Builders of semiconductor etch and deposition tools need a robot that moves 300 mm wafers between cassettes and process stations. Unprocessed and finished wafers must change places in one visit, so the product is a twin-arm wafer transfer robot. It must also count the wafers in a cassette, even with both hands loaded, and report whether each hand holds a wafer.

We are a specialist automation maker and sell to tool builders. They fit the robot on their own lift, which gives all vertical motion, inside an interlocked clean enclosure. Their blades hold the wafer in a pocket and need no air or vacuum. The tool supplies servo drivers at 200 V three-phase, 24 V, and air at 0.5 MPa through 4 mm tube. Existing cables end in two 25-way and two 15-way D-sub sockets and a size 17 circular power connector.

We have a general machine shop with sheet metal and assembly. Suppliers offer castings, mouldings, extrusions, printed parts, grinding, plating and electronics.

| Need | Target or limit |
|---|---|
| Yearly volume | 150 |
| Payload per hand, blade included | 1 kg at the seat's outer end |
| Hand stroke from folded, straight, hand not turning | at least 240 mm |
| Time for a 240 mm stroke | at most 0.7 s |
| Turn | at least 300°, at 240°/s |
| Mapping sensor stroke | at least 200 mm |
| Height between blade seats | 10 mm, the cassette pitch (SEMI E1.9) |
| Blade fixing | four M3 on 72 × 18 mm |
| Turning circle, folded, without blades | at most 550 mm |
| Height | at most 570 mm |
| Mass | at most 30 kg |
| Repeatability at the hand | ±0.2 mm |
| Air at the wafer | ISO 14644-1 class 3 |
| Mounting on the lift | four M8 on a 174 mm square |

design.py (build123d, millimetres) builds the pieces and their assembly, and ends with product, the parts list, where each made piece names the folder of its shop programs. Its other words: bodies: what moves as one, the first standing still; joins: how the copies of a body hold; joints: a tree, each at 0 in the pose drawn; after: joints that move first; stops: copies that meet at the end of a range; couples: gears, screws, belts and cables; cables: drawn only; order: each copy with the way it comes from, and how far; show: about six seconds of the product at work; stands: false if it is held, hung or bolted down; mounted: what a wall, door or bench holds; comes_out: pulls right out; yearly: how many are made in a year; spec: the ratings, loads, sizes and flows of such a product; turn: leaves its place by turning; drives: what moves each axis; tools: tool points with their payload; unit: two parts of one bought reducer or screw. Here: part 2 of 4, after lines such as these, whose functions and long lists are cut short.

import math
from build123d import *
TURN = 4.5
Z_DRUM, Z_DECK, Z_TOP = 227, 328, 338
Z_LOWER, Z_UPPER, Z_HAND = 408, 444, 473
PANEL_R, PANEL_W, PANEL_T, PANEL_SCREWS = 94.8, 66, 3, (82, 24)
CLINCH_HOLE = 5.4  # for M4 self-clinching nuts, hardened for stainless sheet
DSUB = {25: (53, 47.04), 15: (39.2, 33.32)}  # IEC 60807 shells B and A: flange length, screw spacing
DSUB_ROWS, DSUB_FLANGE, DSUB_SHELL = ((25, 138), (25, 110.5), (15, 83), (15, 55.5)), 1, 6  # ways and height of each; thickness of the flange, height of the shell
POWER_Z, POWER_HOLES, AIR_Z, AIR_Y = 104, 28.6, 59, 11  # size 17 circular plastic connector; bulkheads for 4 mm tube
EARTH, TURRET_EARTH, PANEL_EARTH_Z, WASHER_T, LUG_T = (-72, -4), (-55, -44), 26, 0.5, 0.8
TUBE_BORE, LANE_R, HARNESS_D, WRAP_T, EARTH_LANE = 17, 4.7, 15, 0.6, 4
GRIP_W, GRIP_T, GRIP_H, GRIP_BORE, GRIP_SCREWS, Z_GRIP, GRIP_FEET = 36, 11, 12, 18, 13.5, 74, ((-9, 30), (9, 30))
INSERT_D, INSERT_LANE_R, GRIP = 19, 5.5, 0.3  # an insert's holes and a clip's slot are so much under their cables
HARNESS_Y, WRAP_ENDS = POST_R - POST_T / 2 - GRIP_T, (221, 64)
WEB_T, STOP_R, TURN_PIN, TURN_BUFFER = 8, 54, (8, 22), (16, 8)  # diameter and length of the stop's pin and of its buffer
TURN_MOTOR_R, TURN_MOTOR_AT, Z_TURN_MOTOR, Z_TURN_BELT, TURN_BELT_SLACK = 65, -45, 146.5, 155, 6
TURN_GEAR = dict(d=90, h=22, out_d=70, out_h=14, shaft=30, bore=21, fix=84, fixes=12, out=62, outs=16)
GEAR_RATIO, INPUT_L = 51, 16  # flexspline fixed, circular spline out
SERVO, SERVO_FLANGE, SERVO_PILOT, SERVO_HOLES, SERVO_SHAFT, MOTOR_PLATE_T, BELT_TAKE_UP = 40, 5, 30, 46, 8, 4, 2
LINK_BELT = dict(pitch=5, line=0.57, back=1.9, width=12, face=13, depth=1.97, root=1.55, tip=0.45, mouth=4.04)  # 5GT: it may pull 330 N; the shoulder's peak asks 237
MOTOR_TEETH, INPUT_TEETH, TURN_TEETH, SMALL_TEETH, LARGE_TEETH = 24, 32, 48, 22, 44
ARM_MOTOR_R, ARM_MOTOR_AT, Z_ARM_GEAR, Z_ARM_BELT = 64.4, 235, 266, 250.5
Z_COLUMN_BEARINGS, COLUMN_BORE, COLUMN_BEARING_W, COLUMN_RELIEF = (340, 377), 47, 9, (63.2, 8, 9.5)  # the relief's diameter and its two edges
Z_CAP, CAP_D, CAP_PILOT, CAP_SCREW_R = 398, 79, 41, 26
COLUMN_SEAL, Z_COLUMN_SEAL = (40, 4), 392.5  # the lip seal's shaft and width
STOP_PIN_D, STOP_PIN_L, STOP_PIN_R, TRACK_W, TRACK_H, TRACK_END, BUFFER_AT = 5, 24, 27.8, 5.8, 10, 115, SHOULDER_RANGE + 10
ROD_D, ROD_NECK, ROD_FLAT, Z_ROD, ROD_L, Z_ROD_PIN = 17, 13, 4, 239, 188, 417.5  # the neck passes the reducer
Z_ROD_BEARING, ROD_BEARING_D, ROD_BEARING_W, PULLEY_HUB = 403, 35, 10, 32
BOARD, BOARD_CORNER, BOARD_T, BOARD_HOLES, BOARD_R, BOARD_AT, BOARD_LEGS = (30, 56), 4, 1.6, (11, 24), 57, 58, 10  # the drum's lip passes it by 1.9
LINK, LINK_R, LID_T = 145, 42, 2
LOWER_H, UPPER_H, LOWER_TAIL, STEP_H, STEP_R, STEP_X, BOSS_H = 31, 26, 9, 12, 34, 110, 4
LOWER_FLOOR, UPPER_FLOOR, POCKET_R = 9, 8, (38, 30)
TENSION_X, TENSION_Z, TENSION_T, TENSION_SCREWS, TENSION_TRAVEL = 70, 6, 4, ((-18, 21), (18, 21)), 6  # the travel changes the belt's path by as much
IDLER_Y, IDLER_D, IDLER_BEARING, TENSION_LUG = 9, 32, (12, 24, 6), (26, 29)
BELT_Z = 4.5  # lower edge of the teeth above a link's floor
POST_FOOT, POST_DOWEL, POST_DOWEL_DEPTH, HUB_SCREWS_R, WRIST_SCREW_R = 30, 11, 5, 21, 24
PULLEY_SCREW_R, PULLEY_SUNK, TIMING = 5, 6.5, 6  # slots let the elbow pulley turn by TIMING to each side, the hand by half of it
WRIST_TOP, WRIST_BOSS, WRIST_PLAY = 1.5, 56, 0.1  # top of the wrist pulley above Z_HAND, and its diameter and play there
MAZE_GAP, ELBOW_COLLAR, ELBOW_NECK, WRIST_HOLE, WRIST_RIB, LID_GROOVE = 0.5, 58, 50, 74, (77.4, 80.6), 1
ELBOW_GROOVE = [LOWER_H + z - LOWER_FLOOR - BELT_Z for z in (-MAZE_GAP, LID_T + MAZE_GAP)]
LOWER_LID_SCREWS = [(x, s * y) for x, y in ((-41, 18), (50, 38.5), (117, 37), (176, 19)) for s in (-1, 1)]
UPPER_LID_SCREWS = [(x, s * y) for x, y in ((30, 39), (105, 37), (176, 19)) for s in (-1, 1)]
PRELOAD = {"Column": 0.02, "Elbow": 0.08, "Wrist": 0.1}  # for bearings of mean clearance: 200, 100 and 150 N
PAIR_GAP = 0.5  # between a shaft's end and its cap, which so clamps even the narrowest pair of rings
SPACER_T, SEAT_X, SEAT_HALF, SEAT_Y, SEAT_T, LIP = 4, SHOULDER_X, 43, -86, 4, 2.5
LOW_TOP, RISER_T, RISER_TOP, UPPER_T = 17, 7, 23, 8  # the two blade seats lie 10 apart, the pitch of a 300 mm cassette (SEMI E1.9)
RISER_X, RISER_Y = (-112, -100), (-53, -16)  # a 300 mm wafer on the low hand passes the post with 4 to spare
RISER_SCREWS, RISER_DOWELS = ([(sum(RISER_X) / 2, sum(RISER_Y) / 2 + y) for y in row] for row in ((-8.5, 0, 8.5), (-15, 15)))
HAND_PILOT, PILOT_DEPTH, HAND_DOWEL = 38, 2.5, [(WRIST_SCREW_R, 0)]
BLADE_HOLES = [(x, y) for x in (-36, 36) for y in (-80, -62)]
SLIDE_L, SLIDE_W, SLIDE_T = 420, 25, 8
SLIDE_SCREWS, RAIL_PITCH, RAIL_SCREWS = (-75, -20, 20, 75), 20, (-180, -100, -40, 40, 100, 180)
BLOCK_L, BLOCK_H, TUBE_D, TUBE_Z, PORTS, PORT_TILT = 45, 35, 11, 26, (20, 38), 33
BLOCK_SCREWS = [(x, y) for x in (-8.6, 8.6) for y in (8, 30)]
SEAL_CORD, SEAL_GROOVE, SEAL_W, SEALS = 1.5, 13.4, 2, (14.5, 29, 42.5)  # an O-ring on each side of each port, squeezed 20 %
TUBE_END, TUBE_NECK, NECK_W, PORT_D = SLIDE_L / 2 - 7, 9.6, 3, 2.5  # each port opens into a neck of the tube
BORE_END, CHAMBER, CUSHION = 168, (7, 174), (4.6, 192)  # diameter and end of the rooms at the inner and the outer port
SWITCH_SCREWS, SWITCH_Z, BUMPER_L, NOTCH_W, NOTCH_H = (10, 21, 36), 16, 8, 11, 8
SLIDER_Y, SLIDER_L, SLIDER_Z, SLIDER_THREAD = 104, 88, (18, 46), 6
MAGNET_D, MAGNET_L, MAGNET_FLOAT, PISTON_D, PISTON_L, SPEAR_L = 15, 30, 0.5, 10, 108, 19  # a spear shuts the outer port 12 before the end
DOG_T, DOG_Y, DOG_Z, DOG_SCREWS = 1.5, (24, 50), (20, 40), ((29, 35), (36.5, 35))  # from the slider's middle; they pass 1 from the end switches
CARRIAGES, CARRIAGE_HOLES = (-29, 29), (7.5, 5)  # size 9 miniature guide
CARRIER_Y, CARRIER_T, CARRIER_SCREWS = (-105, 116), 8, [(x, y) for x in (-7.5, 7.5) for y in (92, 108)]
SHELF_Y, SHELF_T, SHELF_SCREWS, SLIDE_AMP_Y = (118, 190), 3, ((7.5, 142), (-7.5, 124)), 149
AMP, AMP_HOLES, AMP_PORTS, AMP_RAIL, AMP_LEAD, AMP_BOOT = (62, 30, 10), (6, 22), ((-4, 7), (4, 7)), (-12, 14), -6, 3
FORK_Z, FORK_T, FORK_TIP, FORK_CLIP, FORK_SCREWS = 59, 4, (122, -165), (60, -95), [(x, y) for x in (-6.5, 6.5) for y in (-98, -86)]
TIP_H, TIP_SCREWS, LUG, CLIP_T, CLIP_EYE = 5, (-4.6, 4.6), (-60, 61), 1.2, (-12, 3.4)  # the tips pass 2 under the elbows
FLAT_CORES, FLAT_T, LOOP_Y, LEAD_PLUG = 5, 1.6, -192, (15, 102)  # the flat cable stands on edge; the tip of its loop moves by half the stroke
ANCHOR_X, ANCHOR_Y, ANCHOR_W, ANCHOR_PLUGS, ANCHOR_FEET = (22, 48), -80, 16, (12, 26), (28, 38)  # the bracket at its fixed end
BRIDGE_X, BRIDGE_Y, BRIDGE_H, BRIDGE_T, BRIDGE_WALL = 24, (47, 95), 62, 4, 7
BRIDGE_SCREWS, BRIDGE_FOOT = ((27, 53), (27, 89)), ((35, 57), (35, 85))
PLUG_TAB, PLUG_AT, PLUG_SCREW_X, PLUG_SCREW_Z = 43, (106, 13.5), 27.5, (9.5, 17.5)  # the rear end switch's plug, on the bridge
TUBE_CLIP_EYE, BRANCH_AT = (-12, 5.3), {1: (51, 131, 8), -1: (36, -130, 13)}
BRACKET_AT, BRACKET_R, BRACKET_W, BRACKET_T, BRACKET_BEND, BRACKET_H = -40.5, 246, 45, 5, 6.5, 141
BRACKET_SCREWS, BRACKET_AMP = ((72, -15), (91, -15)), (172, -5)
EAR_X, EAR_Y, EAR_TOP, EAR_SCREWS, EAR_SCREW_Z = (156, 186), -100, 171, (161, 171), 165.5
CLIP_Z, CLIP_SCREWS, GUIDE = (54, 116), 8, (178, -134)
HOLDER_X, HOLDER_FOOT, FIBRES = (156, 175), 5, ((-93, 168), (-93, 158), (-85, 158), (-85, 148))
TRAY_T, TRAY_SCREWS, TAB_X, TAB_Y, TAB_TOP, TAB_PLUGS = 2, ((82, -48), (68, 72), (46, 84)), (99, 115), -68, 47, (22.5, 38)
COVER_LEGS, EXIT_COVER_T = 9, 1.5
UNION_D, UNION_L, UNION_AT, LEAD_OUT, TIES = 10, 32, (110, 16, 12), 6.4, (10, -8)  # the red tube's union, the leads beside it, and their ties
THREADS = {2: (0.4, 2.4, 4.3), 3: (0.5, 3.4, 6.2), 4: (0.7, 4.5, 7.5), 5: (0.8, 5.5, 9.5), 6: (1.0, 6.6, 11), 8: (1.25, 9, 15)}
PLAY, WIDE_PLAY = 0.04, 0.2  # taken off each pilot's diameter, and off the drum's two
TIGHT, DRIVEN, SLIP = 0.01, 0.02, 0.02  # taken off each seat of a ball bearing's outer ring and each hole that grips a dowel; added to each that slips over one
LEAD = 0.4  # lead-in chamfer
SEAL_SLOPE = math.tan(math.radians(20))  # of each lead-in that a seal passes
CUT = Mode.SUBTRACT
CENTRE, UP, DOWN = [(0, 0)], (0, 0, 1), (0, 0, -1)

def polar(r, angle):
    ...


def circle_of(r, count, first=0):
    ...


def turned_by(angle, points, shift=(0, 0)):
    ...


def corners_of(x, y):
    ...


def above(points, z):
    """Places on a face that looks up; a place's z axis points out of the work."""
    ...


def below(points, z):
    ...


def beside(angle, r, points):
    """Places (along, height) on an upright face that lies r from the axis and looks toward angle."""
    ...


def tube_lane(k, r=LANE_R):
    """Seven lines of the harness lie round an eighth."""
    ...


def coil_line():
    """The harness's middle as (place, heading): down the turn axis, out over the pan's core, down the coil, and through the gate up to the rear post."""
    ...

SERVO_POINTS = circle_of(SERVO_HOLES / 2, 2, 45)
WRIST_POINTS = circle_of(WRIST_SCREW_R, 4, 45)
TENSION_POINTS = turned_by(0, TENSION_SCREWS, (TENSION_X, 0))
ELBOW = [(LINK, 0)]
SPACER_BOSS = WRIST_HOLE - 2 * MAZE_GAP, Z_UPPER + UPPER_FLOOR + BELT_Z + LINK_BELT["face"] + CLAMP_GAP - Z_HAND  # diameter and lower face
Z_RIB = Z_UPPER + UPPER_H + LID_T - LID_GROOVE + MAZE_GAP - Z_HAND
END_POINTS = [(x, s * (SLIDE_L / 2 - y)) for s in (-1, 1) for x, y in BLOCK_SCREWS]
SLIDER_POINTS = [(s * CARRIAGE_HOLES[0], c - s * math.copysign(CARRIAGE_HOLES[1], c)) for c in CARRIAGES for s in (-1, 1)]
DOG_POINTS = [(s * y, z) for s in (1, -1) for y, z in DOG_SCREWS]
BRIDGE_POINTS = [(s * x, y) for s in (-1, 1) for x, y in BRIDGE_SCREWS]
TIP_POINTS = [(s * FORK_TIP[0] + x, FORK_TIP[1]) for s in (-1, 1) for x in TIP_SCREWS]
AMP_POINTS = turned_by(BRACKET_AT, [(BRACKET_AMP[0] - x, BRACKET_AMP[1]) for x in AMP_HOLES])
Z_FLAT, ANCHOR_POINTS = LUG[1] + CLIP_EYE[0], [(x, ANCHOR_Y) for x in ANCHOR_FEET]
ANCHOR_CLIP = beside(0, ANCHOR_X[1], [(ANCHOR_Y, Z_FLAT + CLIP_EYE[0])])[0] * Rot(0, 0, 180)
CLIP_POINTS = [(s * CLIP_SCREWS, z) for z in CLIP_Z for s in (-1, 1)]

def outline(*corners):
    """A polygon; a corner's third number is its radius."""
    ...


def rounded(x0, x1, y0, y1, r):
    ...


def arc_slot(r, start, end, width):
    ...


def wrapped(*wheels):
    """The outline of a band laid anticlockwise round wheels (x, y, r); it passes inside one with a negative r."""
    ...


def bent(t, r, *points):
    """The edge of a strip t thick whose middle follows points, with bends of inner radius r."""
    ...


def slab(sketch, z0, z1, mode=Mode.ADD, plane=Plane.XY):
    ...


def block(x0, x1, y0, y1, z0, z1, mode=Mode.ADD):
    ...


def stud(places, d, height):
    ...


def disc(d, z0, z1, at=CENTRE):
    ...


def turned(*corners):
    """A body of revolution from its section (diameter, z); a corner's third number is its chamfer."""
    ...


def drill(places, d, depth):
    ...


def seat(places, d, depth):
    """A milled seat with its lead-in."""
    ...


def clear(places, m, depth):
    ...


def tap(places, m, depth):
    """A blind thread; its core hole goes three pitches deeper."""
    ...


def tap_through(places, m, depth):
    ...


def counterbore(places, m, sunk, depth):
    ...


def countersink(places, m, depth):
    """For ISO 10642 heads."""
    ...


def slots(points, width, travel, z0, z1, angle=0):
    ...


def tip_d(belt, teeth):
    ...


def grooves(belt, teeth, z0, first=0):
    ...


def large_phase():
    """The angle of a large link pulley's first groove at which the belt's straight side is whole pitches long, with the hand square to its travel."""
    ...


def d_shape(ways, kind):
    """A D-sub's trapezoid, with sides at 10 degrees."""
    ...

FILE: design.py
def make_shoulder_pulley():
    """Stands still while the lower link turns round it"""
    d, base = tip_d(LINK_BELT, LARGE_TEETH), Z_ROD_BEARING + ROD_BEARING_W
    teeth = Z_LOWER + LOWER_FLOOR + BELT_Z - base
    top, web, bore = teeth + LINK_BELT["face"], Z_ROD + ROD_L - base, ROD_D + SLIP
    with BuildPart() as part:
        turned((bore, 0, LEAD), (22, 0), (22, 0.8), (PULLEY_HUB, 0.8, LEAD), (PULLEY_HUB, teeth - 1.5), (d + 4, teeth - 1.5), (d + 4, teeth), (d, teeth), (d, top),
               (57, top, LEAD), (57, web), (bore, web, LEAD))
        grooves(LINK_BELT, LARGE_TEETH, teeth, large_phase())
        drill(beside(0, PULLEY_HUB / 2, [(0, Z_ROD_PIN - base)]), 4 - DRIVEN, PULLEY_HUB)
    return part.part


def make_junction_board():
    """Shares 24 V among the turret's sensors and gathers their signals; its lamp is read with the rear drum panel off"""
    with BuildPart() as part:
        slab(rounded(-BOARD[0] / 2, BOARD[0] / 2, -BOARD[1] / 2, BOARD[1] / 2, BOARD_CORNER), 0, BOARD_T)
        drill(above(corners_of(*BOARD_HOLES), BOARD_T), 3.2, BOARD_T)
    return part.part


# ======================================================================== arms

def link_outline(tail=0):
    return wrapped((-tail, 0, LINK_R), (LINK, 0, LINK_R))


def link_inside(floor, top):
    """Belt pocket, lightening pocket and what holds the tensioner, alike in both links"""
    slab(wrapped((0, 0, POCKET_R[0]), (LINK, 0, POCKET_R[1])), floor, top, CUT)
    slab(rounded(96, 116, -24, 24, 7), 3, floor, CUT)
    tap(above(TENSION_POINTS, floor), 3, 4.8)
    jack = beside(90, LINK_R, [(-TENSION_X, floor + TENSION_Z)])
    tap_through(jack, 6, 10)
    drill(jack, 7.5, 2)


def make_lower_link():
    with BuildPart() as part:
        slab(link_outline(LOWER_TAIL), STEP_H, LOWER_H)
        slab(wrapped((0, 0, LINK_R), (STEP_X, -LINK_R, 0), (LINK, 0, STEP_R), (STEP_X, LINK_R, 0)), 0, STEP_H)
        disc(2 * LINK_R - 1, -BOSS_H, 0)
        link_inside(LOWER_FLOOR, LOWER_H)
        seat(below(CENTRE, -BOSS_H), CAP_PILOT, BOSS_H + LOWER_FLOOR)
        drill(below([(STOP_PIN_R, 0)], -BOSS_H), STOP_PIN_D + SLIP, 9.5)  # the stop pin also clocks the link
        counterbore(above(circle_of(CAP_SCREW_R, 6, 30), LOWER_FLOOR), 4, 6, BOSS_H + LOWER_FLOOR)
        seat(above(ELBOW, LOWER_FLOOR), POST_FOOT, 2)
        drill(above([(LINK - POST_DOWEL, 0)], LOWER_FLOOR - 2), 3 - DRIVEN, POST_DOWEL_DEPTH)
        countersink(below(ELBOW, 0), 6, LOWER_FLOOR)
        tap(above(LOWER_LID_SCREWS, LOWER_H), 3, 6)
    return part.part


def lower_lid(s):
    """The lid is parted at the elbow: its parts slide into the hub's groove, and are pushed shut before they are screwed down; s is 1 for the short part"""
    slab(link_outline(LOWER_TAIL), 0, LID_T)
    drill(above(ELBOW, LID_T), ELBOW_NECK + 2 * MAZE_GAP, LID_T)
    clear(above(LOWER_LID_SCREWS, LID_T), 3, LID_T)
    split(bisect_by=Plane.YZ.offset(LINK), keep=Keep.TOP if s > 0 else Keep.BOTTOM)


def make_lower_lid():
    with BuildPart() as part:
        lower_lid(-1)
    return part.part


def make_elbow_lid():
    with BuildPart() as part:
        lower_lid(1)
    return part.part


def make_elbow_post():
    """Fixed in the lower link; the elbow hub turns on it and the elbow pulley stands on it"""
    shoulder = 2 + BELT_Z + PRELOAD["Elbow"] / 2
    top = Z_UPPER + UPPER_FLOOR + 2 - PAIR_GAP - (Z_LOWER + LOWER_FLOOR - 2)
    with BuildPart() as part:
        turned((0, 0), (POST_FOOT - PLAY, 0, LEAD), (POST_FOOT - PLAY, 5, LEAD), (19.6, 5), (19.6, shoulder), (17, shoulder), (17, top, LEAD), (0, top))
        tap(below(CENTRE, 0), 6, 10.5)
        drill(below([(-POST_DOWEL, 0)], 0), 3 + SLIP, 4.2)
        tap(above(circle_of(PULLEY_SCREW_R, 3), top), 3, 8)
    return part.part


def make_elbow_hub():
    """Small pulley of the lower belt, bearing housing and flange of the upper link in one"""
    d, face, flange = tip_d(LINK_BELT, SMALL_TEETH), LINK_BELT["face"], Z_UPPER - (Z_LOWER + LOWER_FLOOR + BELT_Z)
    top, bore, (z0, z1) = flange + UPPER_FLOOR, 26 - TIGHT, ELBOW_GROOVE
    with BuildPart() as part:
        turned((bore, 0, LEAD), (d, 0), (d, face), (ELBOW_COLLAR, face, LEAD), (ELBOW_COLLAR, z0), (ELBOW_NECK, z0), (ELBOW_NECK, z1), (ELBOW_COLLAR, z1),
               (ELBOW_COLLAR, flange, LEAD), (34 - PLAY, flange), (34 - PLAY, top, LEAD), (bore, top, LEAD), (bore, top - 5), (23.5, top - 5), (23.5, 5), (bore, 5))
        grooves(LINK_BELT, SMALL_TEETH, 0)
        tap_through(above(circle_of(HUB_SCREWS_R, 6, 30), flange), 3, flange - face)
    return part.part


def make_elbow_pulley():
    """Small pulley of the upper belt; it clamps the elbow bearings' inner rings, and its slots time the hand"""
    d, top = tip_d(LINK_BELT, SMALL_TEETH), BELT_Z + LINK_BELT["face"]
    floor, recess, nose = top - PULLEY_SUNK, 2 * PULLEY_SCREW_R + THREADS[3][2], -PRELOAD["Elbow"] / 2
    with BuildPart() as part:
        turned((0, 2), (17 + PLAY, 2), (17 + PLAY, nose, 0.3), (19.8, nose), (19.8, BELT_Z - 1.5), (d + 4, BELT_Z - 1.5), (d + 4, BELT_Z), (d, BELT_Z), (d, top),
               (recess, top, LEAD), (recess, floor), (0, floor))
        grooves(LINK_BELT, SMALL_TEETH, BELT_Z)
        for angle in (0, 120, 240):
            slab(Rot(0, 0, angle) * arc_slot(PULLEY_SCREW_R, -TIMING, TIMING, THREADS[3][1]), 2, floor, CUT)
    return part.part


def make_tensioner():
    """Slides across a link with the idler on its spigot; the set screw in the link's side jacks it into the belt"""
    bore, _, width = IDLER_BEARING
    with BuildPart() as part:
        slab(rounded(-24, 24, IDLER_Y - 10, TENSION_LUG[1], 2), 0, TENSION_T)
        block(-6, 6, *TENSION_LUG, 0, TENSION_Z + 4)
        disc(bore + 3, 0, BELT_Z, [(0, IDLER_Y)])
        disc(bore + TIGHT, BELT_Z, BELT_Z + 2 * width, [(0, IDLER_Y)])
        chamfer(part.edges().group_by(Axis.Z)[-1], 0.3)
        slots(TENSION_SCREWS, THREADS[3][1], TENSION_TRAVEL, 0, TENSION_T, 90)
    return part.part


def make_idler():
    """A roller as wide as the pulleys, on two bearings"""
    (_, d, width), face = IDLER_BEARING, LINK_BELT["face"]
    with BuildPart() as part:
        turned((d - TIGHT, 0, LEAD), (IDLER_D, 0, 0.2), (IDLER_D, face, 0.2), (d - 2, face, 0.2), (d - 2, 2 * width), (d - TIGHT, 2 * width))
    return part.part


def make_upper_link():
    with BuildPart() as part:
        slab(link_outline(), 0, UPPER_H)
        link_inside(UPPER_FLOOR, UPPER_H)
        seat(below(ELBOW, 0), 34, UPPER_FLOOR)
        counterbore(above(turned_by(0, circle_of(HUB_SCREWS_R, 6, 30), *ELBOW), UPPER_FLOOR), 3, 3.5, UPPER_FLOOR)
        seat(above(CENTRE, UPPER_FLOOR), POST_FOOT, 2)
        countersink(below(CENTRE, 0), 6, UPPER_FLOOR)
        tap(above(UPPER_LID_SCREWS, UPPER_H), 2, 5)
    return part.part


def make_upper_lid():
    with BuildPart() as part:
        slab(link_outline(), 0, LID_T)
        drill(above(CENTRE, LID_T), WRIST_HOLE, LID_T)
        with BuildSketch(Plane.XY.offset(LID_T)):
            Circle(WRIST_RIB[1] / 2 + MAZE_GAP)
            Circle(WRIST_RIB[0] / 2 - MAZE_GAP, mode=CUT)
        extrude(amount=-LID_GROOVE, mode=CUT)
        countersink(above(UPPER_LID_SCREWS, LID_T), 2, LID_T)
    return part.part


def make_wrist_post():
    """Fixed in the upper link"""
    top, shoulder = 22 - PAIR_GAP, 3 + PRELOAD["Wrist"] / 2
    with BuildPart() as part:
        turned((0, 0), (POST_FOOT - PLAY, 0, LEAD), (POST_FOOT - PLAY, 2), (28.6, 2), (28.6, shoulder), (25, shoulder), (25, top, LEAD), (0, top))
        tap_through(above(CENTRE, top), 6, top)
    return part.part


def make_wrist_cap():
    """Clamps the wrist bearings' inner rings"""
    with BuildPart() as part:
        turned((0, 0), (28.6, 0, LEAD), (28.6, 4.5, LEAD), (0, 4.5))
        countersink(above(CENTRE, 4.5), 6, 4.5)
    return part.part


def make_wrist_pulley():
    """Large pulley of the upper belt and bearing housing of the hand; it is open at the top, where the belt slips on"""
    d, teeth, top = tip_d(LINK_BELT, LARGE_TEETH), BELT_Z - 1, Z_HAND + WRIST_TOP - (Z_UPPER + UPPER_FLOOR + 1)
    step, bore = teeth + LINK_BELT["face"], 37 - TIGHT
    with BuildPart() as part:
        turned((bore, 0, LEAD), (d + 4, 0, LEAD), (d + 4, teeth), (d, teeth), (d, step), (WRIST_BOSS - WRIST_PLAY, step), (WRIST_BOSS - WRIST_PLAY, top, LEAD), (bore, top, LEAD),
               (bore, 12), (34, 12), (34, 7), (bore, 7))
        grooves(LINK_BELT, LARGE_TEETH, teeth, large_phase())
        tap(above(WRIST_POINTS, top), 4, 11)
        drill(above(HAND_DOWEL, top), 4 - DRIVEN, 10)
    return part.part


def make_wrist_spacer():
    """Its boss reaches through the lid and is the wrist pulley's upper flange; its spigot centres the hand."""
    (boss, low), (inner, outer) = SPACER_BOSS, WRIST_RIB
    with BuildPart() as part:
        turned((WRIST_BOSS, low, LEAD), (boss, low, LEAD), (boss, Z_RIB + LID_GROOVE), (inner, Z_RIB + LID_GROOVE), (inner, Z_RIB), (outer, Z_RIB), (outer, 0),
               (2 * LINK_R, 0, LEAD), (2 * LINK_R, SPACER_T, LEAD), (HAND_PILOT - PLAY, SPACER_T), (HAND_PILOT - PLAY, SPACER_T + 2, LEAD), (32, SPACER_T + 2, LEAD),
               (32, WRIST_TOP), (WRIST_BOSS, WRIST_TOP))
        clear(above(WRIST_POINTS + HAND_DOWEL, SPACER_T), 4, SPACER_T - WRIST_TOP)
    return part.part


def blade_holes(x, top):
    tap_through(above(turned_by(0, BLADE_HOLES, (x, 0)), top), 3, SEAT_T)


def make_low_hand():
    """R1's mount: a block on the wrist, and a thin seat that reaches over to the robot's middle."""
    h = LOW_TOP - SPACER_T
    body = [(-41, -22, 2), (-31, -32, 2), (32, -32, 2), (37, -22, 2), (37, 22, 2), (27, 38, 2), (-31, 38, 2), (-41, 22, 2)]
    left, right = -SEAT_X - SEAT_HALF, -SEAT_X + SEAT_HALF
    with BuildPart() as part:
        slab(outline(*body), 0, h - SEAT_T)
        slab(outline((left, SEAT_Y, 2), (right, SEAT_Y, 2), (right, -32, 7), *body[2:6], (-72, 38, 2), (left, -10, 2)), h - SEAT_T, h)
        block(right - LIP, right, SEAT_Y + 2, -56, h, h + 1.5)  # the blade's locating edge
        counterbore(above(WRIST_POINTS, h), 4, 4.5, h)
        seat(below(CENTRE, 0), HAND_PILOT, PILOT_DEPTH)
        drill(below(HAND_DOWEL, 0), 4 + SLIP, 5)
        blade_holes(-SEAT_X, h)
    return part.part


def make_riser():
    """R2's C-shaped riser: the low hand passes through its gap."""
    (x0, x1), (y0, y1), h = RISER_X, RISER_Y, RISER_TOP - SPACER_T
    with BuildPart() as part:
        slab(wrapped((x0 + 2, y0 + 2, 2), (x1 - 2, y0 + 2, 2), (0, 0, LINK_R), (x0 + 2, y1 - 2, 2)), 0, RISER_T)
        slab(rounded(x0, x1, y0, y1, 2), RISER_T, h)
        seat(below(CENTRE, 0), HAND_PILOT, PILOT_DEPTH)  # blind, so that it shuts the wrist
        counterbore(above(WRIST_POINTS, RISER_T), 4, 4.5, RISER_T)
        drill(below(HAND_DOWEL, 0), 4 + SLIP, 5)
        tap(above(RISER_SCREWS, h), 4, 10)
        drill(above(RISER_DOWELS, h), 3 - DRIVEN, 7)
    return part.part


def make_upper_hand():
    (x0, _), (y0, y1) = RISER_X, RISER_Y
    left, right = SEAT_X - SEAT_HALF, SEAT_X + SEAT_HALF
    with BuildPart() as part:
        slab(outline((x0, y0, 2), (left, y0, 7), (left, SEAT_Y, 2), (right, SEAT_Y, 2), (right, -35, 5), (70, 42, 5), (-44, 42, 8), (x0, y1, 2)), 0, UPPER_T)
        slab(rounded(left + LIP, right + 5, SEAT_Y - 5, y0, 3.1), SEAT_T, UPPER_T, CUT)  # the blade's seat, with two locating edges
        seat(above(CENTRE, UPPER_T), 38, UPPER_T)
        drill(above(WRIST_POINTS + circle_of(WRIST_SCREW_R + 6, 4), UPPER_T), 4.2, UPPER_T)  # a key reaches the riser's screws through the inner four
        counterbore(above(RISER_SCREWS, UPPER_T), 4, 4.5, UPPER_T)
        drill(below(RISER_DOWELS, 0), 3 + SLIP, 4.5)
        blade_holes(SEAT_X, SEAT_T)
    return part.part


# ======================================================================== mapping slide

def make_slide_base():
    with BuildPart() as part:
        block(-SLIDE_W / 2, SLIDE_W / 2, -SLIDE_L / 2, SLIDE_L / 2, 0, SLIDE_T)
        counterbore(above([(0, y) for y in SLIDE_SCREWS], SLIDE_T), 4, 5, SLIDE_T)
        tap_through(above([(0, y) for y in RAIL_SCREWS], SLIDE_T), 3, SLIDE_T)
        counterbore(below(END_POINTS, 0), 3, 3.5, SLIDE_T)
    return part.part


def make_switch_plate():
    with BuildPart() as part:
        slab(rounded(2, 44, -5, 5, 1), 0, 2)
        clear(above([(x, 0) for x in SWITCH_SCREWS], 2), 3, 2)
    return part.part


def make_switch_dog():
    """The end switches answer to its steel; they would not see the aluminium slider."""
    with BuildPart() as part:
        slab(rounded(*DOG_Y, *DOG_Z, 1), 0, DOG_T)
        clear(above(DOG_SCREWS, DOG_T), 3, DOG_T)
    return part.part


def make_bridge_side():
    """About its own middle, so that it serves both sides."""
    half, middle = (BRIDGE_Y[1] - BRIDGE_Y[0]) / 2, sum(BRIDGE_Y) / 2
    with BuildPart() as part:
        slab(outline((0, 0), (16.5, 0), (16.5, 7), (BRIDGE_WALL, 7), (BRIDGE_WALL, BRIDGE_H), (0, BRIDGE_H)), -half, half, plane=Plane.XZ)
        clear(above([(x - BRIDGE_X, y - middle) for x, y in BRIDGE_FOOT], 7), 4, 7)
        tap(above([(x - BRIDGE_X, y - middle) for x, y in BRIDGE_SCREWS], BRIDGE_H), 3, 7)
        tap(beside(90, half, [(BRIDGE_X - PLUG_SCREW_X, z) for z in PLUG_SCREW_Z]), 3, 7)
    return part.part


def make_plug_bracket():
    """Holds the rear end switch's plug behind the bridge."""
    (y, z), foot, tab = PLUG_AT, BRIDGE_Y[1] + TRAY_T / 2, PLUG_TAB + TRAY_T / 2
    with BuildPart() as part:
        slab(bent(TRAY_T, 2, (PLUG_SCREW_X - 4.5, foot), (tab, foot), (tab, y + 7)), z - 9, z + 9)
        block(tab - 2, tab + 2, y - 3, y + 3, z - 4, z + 4, CUT)
        clear(beside(90, BRIDGE_Y[1] + TRAY_T, [(-PLUG_SCREW_X, h) for h in PLUG_SCREW_Z]), 3, TRAY_T)
    return part.part

def make_lead_bracket():
    """Anchors the flat cable's loop on the deck, and holds its plug and the front end switch's"""
    (inner, outer), half = ANCHOR_X, ANCHOR_W / 2
    with BuildPart() as part:
        upright, top = outer - TRAY_T / 2, ANCHOR_CLIP.position.Z + 5
        slab(bent(TRAY_T, 2, (inner, TRAY_T / 2), (upright, TRAY_T / 2), (upright, top)), -ANCHOR_Y - half, half - ANCHOR_Y, plane=Plane.XZ)
        for z in ANCHOR_PLUGS:
            block(upright - 2, upright + 2, ANCHOR_Y - 3, ANCHOR_Y + 3, z - 4, z + 4, CUT)
        tap_through([ANCHOR_CLIP], 3, TRAY_T)
        clear(above(ANCHOR_POINTS, TRAY_T), 3, TRAY_T)
    return part.part


def make_bridge_top():
    with BuildPart() as part:
        block(-BRIDGE_X - BRIDGE_WALL, BRIDGE_X + BRIDGE_WALL, *BRIDGE_Y, 0, BRIDGE_T)
        clear(above(BRIDGE_POINTS, BRIDGE_T), 3, BRIDGE_T)
    return part.part


def make_amplifier_shelf():
    with BuildPart() as part:
        slab(rounded(-15, 15, *SHELF_Y, 1), 0, SHELF_T)
        countersink(above(SHELF_SCREWS, SHELF_T), 3, SHELF_T)
        tap_through(above([(0, SLIDE_AMP_Y + y) for y in AMP_HOLES], SHELF_T), 3, SHELF_T)
    return part.part


def make_carrier():
    with BuildPart() as part:
        block(-12, 12, *CARRIER_Y, 0, CARRIER_T)
        counterbore(above(CARRIER_SCREWS, CARRIER_T), 3, 3.5, CARRIER_T)
        tap_through(above(FORK_SCREWS, CARRIER_T), 3, CARRIER_T)
    return part.part


def make_fork_seat():
    """Raises the fork; the lug behind it takes the flat cable's clip."""
    base = SLIDER_Z[1] + CARRIER_T
    with BuildPart() as part:
        slab(outline((-28, -105), (28, -105), (28, -79), (11, -79, 3.1), (11, -47), (-11, -47), (-11, -79, 3.1), (-28, -79)), 0, FORK_Z - base)
        block(-11, 11, -73, -47, 0, 12)
        clear(above(FORK_SCREWS, FORK_Z - base), 3, FORK_Z - base)
        tap_through(beside(0, 11, [(LUG[0], LUG[1] - base)]), 3, 22)
    return part.part


def make_fork():
    """Its tips reach past a wafer's edge; a beam between them maps the cassette."""
    x, y = FORK_TIP
    right = [(20, -78, 3), (88, -90, 20), (x + 8, -142, 15), (x + 8, y - 7, 1), (x - 8, y - 7, 1), (x - 8, -150, 10), (79, -105, 10)]
    with BuildPart() as part:
        slab(outline(*right, *[(-a, b, r) for a, b, r in right[::-1]]), 0, FORK_T)
        countersink(above(FORK_SCREWS, FORK_T), 3, FORK_T)
        countersink(below(TIP_POINTS, 0), 2, FORK_T)
    return part.part


def make_tip_holder():
    with BuildPart() as part:
        block(-7.5, 7.5, -6, 6, 0, TIP_H)
        tap_through(beside(-90, 6, [(0, TIP_H / 2)]), 3, 12)
        tap_through(above([(x, 0) for x in TIP_SCREWS], TIP_H), 2, TIP_H)
    return part.part


# ======================================================================== sensors on the deck

def make_sensor_bracket():
    """Foot and upright run out along BRACKET_AT; the top comes back to an ear square to the reach."""
    t, r, half = BRACKET_T, BRACKET_BEND, BRACKET_W / 2
    radial = Plane.XZ.rotated((0, 0, BRACKET_AT))
    upright, top, back = BRACKET_R - t / 2, BRACKET_H - t / 2, BRACKET_R - t - r - 1
    front, rear = turned_by(BRACKET_AT, [(back, -half), (back, half)])
    slope, ear = math.tan(math.radians(BRACKET_AT)), EAR_Y - t - r - 1
    with BuildPart() as part:
        slab(bent(t, r, (120, t / 2), (upright, t / 2), (upright, top), (back, top)), -half, half, plane=radial)
        slab(outline(*turned_by(BRACKET_AT, [(120, -half), (120, half), (86, half), (78, -4), (64, -10), (64, -half)])), 0, t)
        slab(outline(front, rear, (EAR_X[1], rear[1] + slope * (EAR_X[1] - rear[0])), (EAR_X[1], ear), (EAR_X[0], ear),
                     (EAR_X[0], front[1] + slope * (EAR_X[0] - front[0]))), BRACKET_H - t, BRACKET_H)
        slab(bent(t, r, (ear, top), (EAR_Y - t / 2, top), (EAR_Y - t / 2, EAR_TOP)), *EAR_X, plane=Plane.YZ)
        slab(outline((back - 3, 124), (BRACKET_R + 1, 124), (BRACKET_R + 1, BRACKET_H + 1), (back - 3, BRACKET_H + 1)), -8, 8, CUT, radial)  # the fibres' window
        clear(above(turned_by(BRACKET_AT, BRACKET_SCREWS), t), 4, t)
        clear(above(TRAY_SCREWS[:1], t), 3, t)
        tap_through(above(AMP_POINTS, t) + above([GUIDE], BRACKET_H) + beside(BRACKET_AT, BRACKET_R, CLIP_POINTS), 3, t)
        clear(beside(90, EAR_Y, [(-x, EAR_SCREW_Z) for x in EAR_SCREWS]), 3, t)
    return part.part


def make_fibre_holder():
    """Two through-beam pairs, one across each hand's wafer."""
    (y0, z0), (y1, z1) = FIBRES[0], FIBRES[-1]
    with BuildPart() as part:
        slab(outline((EAR_Y, z0 - 14), (y0 + 4, z0 - 14, 2.1), (y0 + 4, z1 - HOLDER_FOOT), (y1 + 5, z1 - HOLDER_FOOT), (y1 + 5, z1 + 15), (y0 + 4, z1 + 15, 2.1), (y0 + 4, z0 + 5), (EAR_Y, z0 + 5)),
             *HOLDER_X, plane=Plane.YZ)
        tap_through(beside(0, HOLDER_X[1], FIBRES), 3, HOLDER_X[1] - HOLDER_X[0])
        tap(beside(-90, -EAR_Y, [(x, EAR_SCREW_Z) for x in EAR_SCREWS]), 3, 4.2)
        tap(below([(sum(HOLDER_X) / 2, y1)], z1 - HOLDER_FOOT), 3, HOLDER_FOOT)  # locks the lowest head
    return part.part


def make_fibre_clip():
    with BuildPart() as part:
        block(-12, 12, -5, 5, 0, 4)
        block(-4.6, 4.6, -5, 5, 0, 2.4, CUT)
        clear(above([(-CLIP_SCREWS, 0), (CLIP_SCREWS, 0)], 4), 3, 4)
    return part.part


def make_fibre_guide():
    with BuildPart() as part:
        slab(bent(1.5, 1.5, (-5, 0.75), (14, 0.75), (14, 16), (6.5, 16)), -6.5, 6.5, plane=Plane.XZ)
        clear(above(CENTRE, 1.5), 3, 1.5)
    return part.part


def make_cable_tray():
    """Leads tubes and leads round column R1; its tab carries the amplifiers' plugs."""
    root = TAB_Y + 6
    with BuildPart() as part:
        slab(outline((TAB_X[0], root), (TAB_X[1], root), (TAB_X[1], -56), (130, -25, 50), (126, 35, 70), (84, 92, 30), (41, 92, 3), (41, 76, 3), (62, 72, 3), (66, 50, 5),
                     (100, 22, 20), (100, -18, 20), (74, -44, 3), (79, -56, 3), (TAB_X[0], -56)), 0, TRAY_T)
        slab(bent(TRAY_T, 2, (root, TRAY_T / 2), (TAB_Y - TRAY_T / 2, TRAY_T / 2), (TAB_Y - TRAY_T / 2, TAB_TOP - BRACKET_T)), *TAB_X, plane=Plane.YZ)
        clear(above(TRAY_SCREWS, TRAY_T), 3, TRAY_T)
        drill(above([(UNION_AT[0] + LEAD_OUT + 1.8, y) for y in TIES], TRAY_T), 4.5, TRAY_T)  # for cable ties
        for z in TAB_PLUGS:
            block(sum(TAB_X) / 2 - 3, sum(TAB_X) / 2 + 3, TAB_Y - 3, TAB_Y + 1, z - BRACKET_T - 4, z - BRACKET_T + 4, CUT)
    return part.part


def make_exit_cover():
    with BuildPart() as part:
        slab(outline((41, 48, 2), (66, 48, 2), (75, 66, 2), (73, 78, 2), (52, 90, 2), (41, 90, 2)), 0, EXIT_COVER_T)
        clear(above(TRAY_SCREWS[1:], EXIT_COVER_T), 3, EXIT_COVER_T)
    return part.part


# ======================================================================== bought parts

def make_screw(standard):
    kind, size = standard.split()
    m, length = map(float, size[1:].split("x"))
    head = {2: 3.8, 3: 5.5, 4: 7, 5: 8.5, 6: 10}[m]
    top = {"ISO4762": m, "ISO7380": 0.55 * m}.get(kind, 0)
    with BuildPart() as part:
        shank = [(0, -length), (m, -length, 0.12 * m)]
        if kind == "ISO4762":
            turned(*shank, (m, 0), (head, 0), (head, top, 0.08 * m), (0, top))
        elif kind == "ISO7380":
            turned(*shank, (m, 0), (1.9 * m, 0), (1.9 * m, 0.08 * m), (1.5 * m, 0.36 * m), (0.85 * m, top), (0, top))
        elif kind == "ISO10642":
            turned(*shank, (m, -0.62 * m), (2.24 * m, 0), (0, 0))
        else:
            turned(*shank, (m, 0), (0, 0))
        with BuildSketch(Plane.XY.offset(top)):
            RegularPolygon({"ISO4762": 0.4, "ISO4026": 0.25}.get(kind, 0.32) * m, 6, major_radius=False)
        extrude(amount=-0.42 * m, mode=CUT)
    return part.part


def make_clinch_nut():
    with BuildPart() as part:
        turned((4, -0.9), (CLINCH_HOLE, -0.9), (CLINCH_HOLE, 0), (7.9, 0), (7.9, 2), (4, 2))
    return part.part


def make_nut(bore, flats, height):
    with BuildPart() as part:
        with BuildSketch():
            RegularPolygon(flats / 2, 6, major_radius=False)
            Circle(bore / 2, mode=CUT)
        extrude(amount=height)
    return part.part


def make_o_ring():
    with BuildPart() as part:
        Torus((TUBE_D + SEAL_CORD) / 2, SEAL_CORD / 2)
    return part.part


def make_ring(bore, d, width):
    """A bearing or its ring, a spacer or a bumper."""
    with BuildPart() as part:
        turned((bore, 0, 0.3), (d, 0, 0.3), (d, width, 0.3), (bore, width, 0.3))
    return part.part


def make_column_seal():
    """Its lip is drawn 0.15 into the hub that it runs on."""
    (shaft, width), d = COLUMN_SEAL, COLUMN_BORE + 0.1
    with BuildPart() as part:
        turned((d - 2, 0), (d, 0, 0.3), (d, width, 0.3), (shaft + 1.4, width), (shaft - 0.3, 1.2), (shaft + 1, 0.6), (shaft + 2.6, width - 1.2), (d - 2, width - 1.2))
    return part.part


def make_dowel(d, length):
    with BuildPart() as part:
        turned((0, 0), (d, 0, 0.3), (d, length, 0.3), (0, length))
    return part.part


def make_servo(length):
    """40 mm frame with an absolute encoder; the flange's face is at z = 0."""
    half = SERVO / 2
    with BuildPart() as part:
        slab(rounded(-half, half, -half, half, 3), -SERVO_FLANGE, 0)
        slab(outline(*[p for a in (0, 90, 180, 270) for p in turned_by(a, [(half, -7), (half, 7)])]), 18 - length, -SERVO_FLANGE)
        disc(38, -length, 18 - length)
        disc(SERVO_PILOT, 0, 2.5)
        for z in (-26, 3 - length):  # sockets of motor and encoder
            block(-7, 7, 15, half + 7, z, z + 12)
        drill(above(CENTRE, 2.5), SERVO_SHAFT + 0.1, 27.5)
        clear(above(SERVO_POINTS, 0), 4, SERVO_FLANGE)
    return part.part


def make_servo_shaft():
    with BuildPart() as part:
        turned((0, -25), (SERVO_SHAFT, -25), (SERVO_SHAFT, 25, 0.5), (0, 25))
    return part.part


def make_gear_case(gear):
    """Flexspline and outer race of a strain-wave unit."""
    with BuildPart() as part:
        turned((gear["shaft"] + 0.1, 0), (gear["d"] - 0.02, 0, LEAD), (gear["d"] - 0.02, gear["h"], LEAD), (gear["out_d"] + 0.1, gear["h"]), (gear["out_d"] + 0.1, 8), (gear["shaft"] + 0.1, 8))
        if "pilot" in gear:
            turned((36, -2), (gear["pilot"], -2, LEAD), (gear["pilot"], 0), (36, 0))
        clear(above(circle_of(gear["fix"] / 2, gear["fixes"]), gear["h"]), 3, gear["h"])
    return part.part


def make_gear_output(gear):
    """Circular spline and inner race."""
    top, pilot = gear["h"] + gear["out_h"], gear["shaft"] + 6
    with BuildPart() as part:
        turned((gear["shaft"] + 0.1, 8), (gear["out_d"] - 0.02, 8), (gear["out_d"] - 0.02, top, LEAD), (pilot, top), (pilot, top - 3), (gear["shaft"] + 0.1, top - 3))
        drill(above(circle_of(gear["out"] / 2, gear["outs"], 0 if gear is TURN_GEAR else 30), top), 3, 8)
    return part.part


def make_gear_input(gear):
    """Hollow wave generator."""
    top = gear["h"] + gear["out_h"] - 4
    with BuildPart() as part:
        turned((gear["bore"], -INPUT_L), (gear["shaft"], -INPUT_L, LEAD), (gear["shaft"], top), (gear["bore"], top))
    return part.part


def make_belt(belt, teeth, distance, idler=False):
    """Drawn without its teeth"""
    def band(grown):
        back = [(TENSION_X, IDLER_Y, grown - IDLER_D / 2 - belt["back"])] if idler else []
        return wrapped((0, 0, tip_d(belt, teeth[0]) / 2 + grown), (distance, 0, tip_d(belt, teeth[1]) / 2 + grown), *back)
    with BuildPart() as part:
        slab(band(belt["back"]), 0.5, 0.5 + belt["width"])
        slab(band(0), 0, belt["face"], CUT)
    return part.part


def make_barrel_switch():
    """Its face is at z = 0."""
    with BuildPart() as part:
        turned((0, 0), (5, 0), (5, 18), (4, 18), (4, 22), (0, 22))
    return part.part


def make_stop_bolt():
    """The turn's buffer: 4 of urethane round a steel core."""
    d, h = TURN_BUFFER
    with BuildPart() as part:
        turned((0, -14), (8, -14, 0.8), (8, 0), (d, 0), (d, h, 0.5), (0, h))
    return part.part


def make_track_buffer():
    """A strip of urethane, squeezed into the end of the stop pin's track; it serves both ends."""
    with BuildPart() as part:
        slab(arc_slot(STOP_PIN_R, BUFFER_AT, TRACK_END, TRACK_W + 0.2), 0, TRACK_H - 1)
        slab(outline((0, 0), polar(50, BUFFER_AT - 20), polar(50, BUFFER_AT)), 0, TRACK_H, CUT)
    return part.part


def make_standoff():
    with BuildPart() as part:
        with BuildSketch():
            RegularPolygon(2.75, 6, major_radius=False)
        extrude(amount=BOARD_LEGS)
        disc(3, -5, 0)
        drill(above(CENTRE, BOARD_LEGS), 3, 7)
    return part.part


def make_dsub_shell(ways):
    length, screws = DSUB[ways]
    with BuildPart() as part:
        slab(rounded(-length / 2, length / 2, -6.3, 6.3, 1), 0, DSUB_FLANGE)
        slab(d_shape(ways, "shell"), 0, DSUB_FLANGE + DSUB_SHELL)
        slab(d_shape(ways, "rear"), -PANEL_T, 0)
        slab(d_shape(ways, "insert"), -PANEL_T, DSUB_FLANGE + DSUB_SHELL, CUT)
        drill(above([(-screws / 2, 0), (screws / 2, 0)], DSUB_FLANGE), 3.1, DSUB_FLANGE)
    return part.part


def make_dsub_insert(ways):
    with BuildPart() as part:
        slab(d_shape(ways, "insert"), -8, DSUB_FLANGE)
        rows = [((k - (count - 1) / 2) * 2.77, y) for count, y in ((ways // 2 + 1, 1.42), (ways // 2, -1.42)) for k in range(count)]
        disc(1, DSUB_FLANGE, DSUB_SHELL, rows)
    return part.part


def make_screw_lock():
    """Holds a D-sub by its stud, and takes the M3 jackscrew of the cable's hood."""
    with BuildPart() as part:
        slab(rounded(-3, 3, -5.5, 5.5, 0.5), 0, DSUB_SHELL)
        disc(3, -8, 0)
        drill(above(CENTRE, DSUB_SHELL), 3, DSUB_SHELL - 1)
    return part.part


def make_power_socket():
    with BuildPart() as part:
        slab(rounded(-17.5, 17.5, -17.5, 17.5, 3), 0, 3)
        disc(27, -12, 17)
        for z in (8, 11, 14):  # the coupling's thread
            disc(28.4, z, z + 1.2)
        disc(24, -20, -12)  # cable clamp
        drill(above(CENTRE, 17), 22, 11)
        disc(1.6, 6, 14, [(x, y) for x in (-6, -2, 2, 6) for y in (-6, -2, 2, 6)])
        clear(above(corners_of(POWER_HOLES / 2, POWER_HOLES / 2), 3), 3, 3)
    return part.part


def make_bulkhead():
    with BuildPart() as part:
        turned((4, -16), (9, -16), (9, -12), (12, -12), (12, 12), (8, 12), (8, 14), (10, 14), (10, 16), (4, 16))
        with BuildSketch():
            RegularPolygon(7, 6, major_radius=False)
            Circle(2, mode=CUT)
        extrude(amount=4)
    return part.part


def make_earth_lug():
    with BuildPart() as part:
        slab(wrapped((0, 0, 4), (9, 0, 2)), 0, LUG_T)
        stud(beside(0, 7, [(0, 2.2)]), 4.4, 8)
        drill(above(CENTRE, LUG_T), 4.3, LUG_T)
    return part.part


def make_lock_washer():
    with BuildPart() as part:
        disc(8, 0, WASHER_T)
        drill(above(CENTRE, WASHER_T), 4.3, WASHER_T)
        drill(above(circle_of(4, 8), WASHER_T), 1.6, WASHER_T)
    return part.part


def make_grommet():
    """Keeps leads and tubes off the edge of the deck's hole; its head stands on z = 0."""
    with BuildPart() as part:
        turned((14, -6), (TUBE_BORE + 0.4, -6, 0.6), (TUBE_BORE + 0.4, 0), (21, 0), (21, 2, 0.5), (14, 2))
    return part.part


def make_harness_insert():
    """Each line has a hole of its own; the slits by which they go in are left out"""
    with BuildPart() as part:
        turned((0, 0), (INSERT_D, 0, 0.5), (INSERT_D, GRIP_H, 0.5), (0, GRIP_H))
        for k in (None, *range(7)):
            drill(above([tube_lane(k, INSERT_LANE_R)], GRIP_H), (2.5 if k == EARTH_LANE else 4) - GRIP, GRIP_H)
    return part.part


def make_harness_sleeve():
    """Spiral wrap: it binds the lines, and it alone rubs on pan and cable tube. Drawn without its cut"""
    places, headings = zip(*coil_line())
    with BuildPart() as part:
        with BuildLine():
            Spline(*places, tangents=headings)
        with BuildSketch(Plane.XY.offset(WRAP_ENDS[0])):
            Circle(HARNESS_D / 2)
            Circle(HARNESS_D / 2 - WRAP_T, mode=CUT)
        sweep()
    return part.part


def make_rail():
    with BuildPart() as part:
        block(-4.5, 4.5, -200, 200, 0, 6.5)
        counterbore(above([(0, y) for y in range(RAIL_SCREWS[0], RAIL_SCREWS[-1] + 1, RAIL_PITCH)], 6.5), 3, 3.5, 6.5)
    return part.part


def make_carriage():
    with BuildPart() as part:
        block(-10, 10, -15, 15, 2, 10)
        block(-4.55, 4.55, -15, 15, 2, 6.5, CUT)
        drill(above(corners_of(*CARRIAGE_HOLES), 10), 3, 4)
    return part.part


def make_cylinder_tube():
    """Along z, with shut ends. The O-rings climb slopes and pass over the cross holes, which lie in necks beyond the piston's bore"""
    slope, (chamber, chamber_end), (cushion, cushion_end) = (TUBE_D - TUBE_NECK) / 2 / SEAL_SLOPE, CHAMBER, CUSHION
    ports = [SLIDE_L / 2 - y for y in PORTS[::-1]]
    necks = [corner for z in ports for corner in ((TUBE_D, z - NECK_W / 2 - slope), (TUBE_NECK, z - NECK_W / 2), (TUBE_NECK, z + NECK_W / 2), (TUBE_D, z + NECK_W / 2 + slope))]
    outside = [*necks, (TUBE_D, TUBE_END - slope), (TUBE_NECK, TUBE_END), (0, TUBE_END)]
    with BuildPart() as part:
        turned(*[(d, -z) for d, z in outside[::-1]], *outside)
        for d, end in ((PISTON_D, BORE_END), (chamber, chamber_end), (cushion, cushion_end)):
            drill(above(CENTRE, end), d, 2 * end)
        drill(above(CENTRE, TUBE_END) + below(CENTRE, -TUBE_END), 6, 9)
        drill(beside(180, TUBE_D / 2, [(0, s * z) for s in (-1, 1) for z in ports]), PORT_D, TUBE_D / 2)
    return part.part


def make_cylinder_piston():
    """A spear at each end enters the cushion's bore"""
    half, spear = PISTON_L / 2, CUSHION[0] - 0.1
    end = [(PISTON_D - 0.06, half, 0.3), (spear, half), (spear, half + SPEAR_L, 0.5), (0, half + SPEAR_L)]
    with BuildPart() as part:
        turned(*[(d, -z, *edge) for d, z, *edge in end[::-1]], *end)
    return part.part


def block_threads(s):
    """An end block's threads as (places, size, depth): ports, the tube's set screw, switch plate, feet."""
    half = SLIDE_W / 2
    return [(beside(180, half, [(s * y, TUBE_Z) for y in PORTS]), 5, half - 4), (beside(180, half, [(s * 10, TUBE_Z)]), 3, half - 4),
            (beside(0, half, [(-s * y, SWITCH_Z) for y in SWITCH_SCREWS]), 3, 7), (below([(x, -s * y) for x, y in BLOCK_SCREWS], 0), 3, 10)]


def end_block(s):
    """One of the cylinder's own end caps; its outer face is at y = 0, and s is 1 for the rear one."""
    half, outer = SLIDE_W / 2, beside(90 * s, 0, [(0, TUBE_Z)])
    slab(outline((0, 0), (-s * 39, 0), (-s * 39, 13, 3.1), (-s * BLOCK_L, 13), (-s * BLOCK_L, BLOCK_H), (0, BLOCK_H)), -half, half, plane=Plane.YZ)
    block(-NOTCH_W / 2, NOTCH_W / 2, -BLOCK_L, BLOCK_L, 0, NOTCH_H, CUT)  # the rail passes under it
    seat(beside(-90 * s, BLOCK_L, [(0, TUBE_Z)]), TUBE_D, TUBE_END + BLOCK_L - SLIDE_L / 2)
    drill([beside(-90 * s, y + SEAL_W / 2, [(0, TUBE_Z)])[0] for y in SEALS], SEAL_GROOVE, SEAL_W)
    seat(outer, 15, 4)
    clear(outer, 6, 8)
    for places, m, depth in block_threads(s):
        drill(places, m, depth)


def make_rear_block():
    with BuildPart() as part:
        end_block(1)
    return part.part


def make_front_block():
    with BuildPart() as part:
        end_block(-1)
    return part.part


def make_slider():
    """It rides on the guide alone and clears the tube; the magnet sleeve floats across it and pushes only along it."""
    h, axis = SLIDER_Z[1] - SLIDER_Z[0], SLIDE_T + TUBE_Z - SLIDER_Z[0]
    with BuildPart() as part:
        block(-12, 12, -SLIDER_L / 2, SLIDER_L / 2, 0, h)
        drill(beside(90, SLIDER_L / 2, [(0, axis)]), TUBE_D + 2 * MAGNET_FLOAT, SLIDER_L)
        drill(beside(90, MAGNET_L / 2 + 0.02, [(0, axis)]), MAGNET_D + 2 * MAGNET_FLOAT, MAGNET_L + 0.04)
        counterbore(above(SLIDER_POINTS, h), 3, 6, h)
        drill(above(turned_by(0, [*CARRIER_SCREWS, *SHELF_SCREWS], (0, -SLIDER_Y)), h), 3, SLIDER_THREAD)
        drill(beside(0, 12, turned_by(0, DOG_POINTS, (0, -SLIDER_Z[0]))), 3, 5.5)
    return part.part


def make_speed_controller():
    """Banjo on an M5 stud, needle with knurled knob and lock nut, and a hexagon with a knurled nut for 4 mm tube along x."""
    needle, nose = (11.5, 0), beside(0, 16, [(0, 6.5)])[0]
    with BuildPart() as part:
        block(-5, 16, -4.8, 4.8, 0, 13)
        disc(5, -4, 0)
        disc(8, 13, 15)
        for d, z0, z1 in ((7, 13, 16), (8, 16, 19), (3, 19, 22), (6.5, 22, 28)):
            disc(d, z0, z1, [needle])
        for d, top, h in ((8, 19, 3), (6.5, 28, 6)):
            drill(above(turned_by(0, circle_of(d / 2, 12), needle), top), 0.7, h)
        slab(outline(*circle_of(4.6, 6)), 0, 3, plane=Plane(nose))
        stud([nose], 7.5, 13)
        drill([nose * place for place in above(circle_of(3.75, 12), 13)], 0.7, 9)
        drill(beside(0, 29, [(0, 6.5)]), 2.5, 30)
        drill(below(CENTRE, -4), 2.5, 11)
        block(-4, 4, -0.5, 0.5, 14, 15, CUT)
    return part.part


def make_end_switch():
    with BuildPart() as part:
        slab(rounded(-6, 22, -4, 4, 1), 0, 7.5)
        counterbore(above(CENTRE, 7.5), 3, 3, 7.5)
    return part.part


def make_amplifier():
    """Lying on its side; the fibres enter at +x and the lead leaves at -x."""
    length, width, t = AMP
    with BuildPart() as part:
        block(-length / 2, length / 2, -width / 2, width / 2 - 7, 0, t)
        block(*AMP_RAIL, -width / 2, 3 - width / 2, 0, t, CUT)  # for a DIN rail
        block(21, 24, -width / 2, 1.5 - width / 2, 1.5, t - 1.5, CUT)  # a screwdriver frees the rail's latch here
        stud(beside(180, length / 2, [(-AMP_LEAD, t / 2)]), 6.4, AMP_BOOT)
        holes = [(-x, 0) for x in AMP_HOLES]
        counterbore(above(holes, t) + below(holes, 0), 3, 1.5, t)
        drill(beside(0, length / 2, AMP_PORTS), 2.3, 8)
    return part.part


def make_amplifier_cover():
    length, width, t = AMP
    with BuildPart() as part:
        slab(outline((-length / 2, width / 2 - 7), (length / 2, width / 2 - 7), (length / 2 - 3, width / 2, 2), (2 - length / 2, width / 2, 2)), 0, t)
    return part.part


def make_amplifier_bracket():
    """The steel channel that comes clipped in an amplifier's foot."""
    _, width, t = AMP
    foot, back, middle = 3 - width / 2, -3.6 - width / 2, sum(AMP_RAIL) / 2
    with BuildPart() as part:
        slab(bent(0.8, 0.8, (foot, 0.4), (back, 0.4), (back, t - 0.4), (foot, t - 0.4)), *AMP_RAIL, plane=Plane.YZ)
        drill(beside(-90, 0.4 - back, [(middle + x, t / 2) for x in (-8, 8)]), 3.2, 0.8)
    return part.part


def make_fibre_head():
    """M3 barrel from z = 0 back; the side-view sleeve stands out ahead."""
    with BuildPart() as part:
        turned((0, -20), (3, -20), (3, 0), (2.4, 0), (2.4, 20, 0.6), (0, 20))
    return part.part


def make_panel_plug():
    """Snaps into a tab, whose face is at z = 0."""
    with BuildPart() as part:
        block(-4.5, 4.5, -5.5, 5.5, 0, 9)
        block(-3.5, 3.5, -4, 4, 9, 20)
        block(3.5, 5.5, -1.5, 1.5, 5, 16)
        slab(outline((-2.95, 0), (2.95, 0), (2.95, -TRAY_T), (3.4, -TRAY_T), (2.6, -5), (-2.6, -5), (-3.4, -TRAY_T), (-2.95, -TRAY_T)), -3.9, 3.9, plane=Plane.XZ)
        block(-1.9, 1.9, -4, 4, -5, 4, CUT)
    return part.part


def make_union():
    """Straight fitting for 4 mm tube, along z, with its mounting eye."""
    half, eye = UNION_L / 2, [(7, 0)]
    with BuildPart() as part:
        turned((4, -half), (8, -half), (8, 2 - half), (UNION_D, 2 - half, 0.5), (UNION_D, half - 2, 0.5), (8, half - 2), (8, half), (4, half))
        stud(beside(30, -4, eye), 7, 8)
        drill(beside(30, 5, eye), 3.2, 10)
    return part.part


def make_cable_tie(d):
    """Round the tray's inner edge, the leads and a tube or union d across, and back through the tray."""
    x, _, z = UNION_AT
    low, high = BRACKET_T + 0.3, BRACKET_T + TRAY_T - 0.3
    held = [(100.3, low, 0.3), (x + LEAD_OUT + 1, low, 0.3), (x + LEAD_OUT, z - 1, 1.3), (x, z, d / 2), (x - LEAD_OUT, z - 1, 1.3), (100.3, high, 0.3)]
    with BuildPart() as part:
        slab(wrapped(*[(a, b, r + 1) for a, b, r in held]), -1.25, 1.25, plane=Plane.XZ)
        block(x - 2.2, x + 2.2, -2.2, 2.2, z + d / 2, z + d / 2 + 3.8)
        slab(wrapped(*held), -3, 3, CUT, Plane.XZ)
    return part.part


def make_lead_clip():
    """P-clip for the flat cable, about its screw."""
    (y, z), half, thin = CLIP_EYE, FLAT_CORES * FLAT_T / 2, (FLAT_T - GRIP) / 2
    with BuildPart() as part:
        block(-3, 3, y + half + CLIP_T, 3.5, 0, CLIP_T)
        block(-3, 3, y + half, -5, 1.1, z - thin)
        slab(rounded(y - half - CLIP_T, y + half + CLIP_T, z - thin - CLIP_T, z + thin + CLIP_T, CLIP_T), -3, 3, plane=Plane.YZ)
        block(-3, 3, y - half, y + half, z - thin, z + thin, CUT)
        clear(above(CENTRE, CLIP_T), 3, CLIP_T)
    return part.part


def make_tube_clip():
    """P-clip for two air tubes, about its screw."""
    with BuildPart() as part:
        block(-4.5, 4.5, TUBE_CLIP_EYE[0], 4, 0, CLIP_T)
        stud(beside(0, -4.5, [TUBE_CLIP_EYE]), 10.4, 9)
        drill(beside(0, 4.5, [TUBE_CLIP_EYE]), 8, 9)
        clear(above(CENTRE, CLIP_T), 3, CLIP_T)
    return part.part


def make_fork_clip():
    with BuildPart() as part:
        slab(rounded(-4.5, 4.5, -4.5, 4.5, 1), 0, 3.4)
        drill(beside(0, 4.5, [(0, TIP_H / 2 - 1)]), 2.2, 9)
    return part.part


def make_lead_plug():
    """A mated pair, along y."""
    with BuildPart() as part:
        block(-3, 3, -7, 0, -5, 5)
        block(-2.4, 2.4, 0, 7, -4.4, 4.4)
        block(2.4, 4, -3, 5, -1.5, 1.5)
    return part.part


def make_branch():
    """Y fitting for 4 mm tube, along x, with its mounting eye."""
    eye = [(2.5, 8)]
    with BuildPart() as part:
        stud(beside(90, -4.5, eye), 7.5, 9)
        stud(beside(0, -16, CENTRE), 9.5, 16)
        stud(beside(0, 0, [(0, -4.5), (0, 4.5)]), 9.5, 15)
        stud(beside(0, -18, CENTRE) + beside(0, 15, [(0, -4.5), (0, 4.5)]), 8, 2)
        drill(beside(180, 18, CENTRE), 4, 22)
        drill(beside(0, 17, [(0, -4.5), (0, 4.5)]), 4, 16)
        block(1, 4, -1.5, 1.5, -4.5, 4.5, CUT)
        drill(beside(90, 5, eye), 3.2, 10)
    return part.part


# ======================================================================== where the copies stand

TURRET = Rot(0, 0, TURN)
DECK = TURRET * Pos(0, 0, Z_TOP)
TURN_MOTOR = Rot(0, 0, TURN_MOTOR_AT) * Pos(TURN_MOTOR_R, 0, Z_TURN_MOTOR)
ARM_MOTOR = Rot(0, 0, ARM_MOTOR_AT) * Pos(ARM_MOTOR_R, 0, Z_ARM_GEAR) * Rot(180, 0, 0)
ON_MOTOR = Pos(0, 0, Z_TURN_BELT - Z_TURN_MOTOR) * Rot(0, 0, 135)

# Each frame: the body that it belongs to, and its place
FRAMES = {"base": ("base", Location()), "turret": ("turret", TURRET), "deck": ("turret", DECK), "slide": ("slide", DECK),
          "turn input": ("turn input", Location()), "turn case": ("base", TURN_MOTOR), "turn motor": ("turn motor", TURN_MOTOR),
          "strap": ("transit strap", Rot(0, 0, 180))}
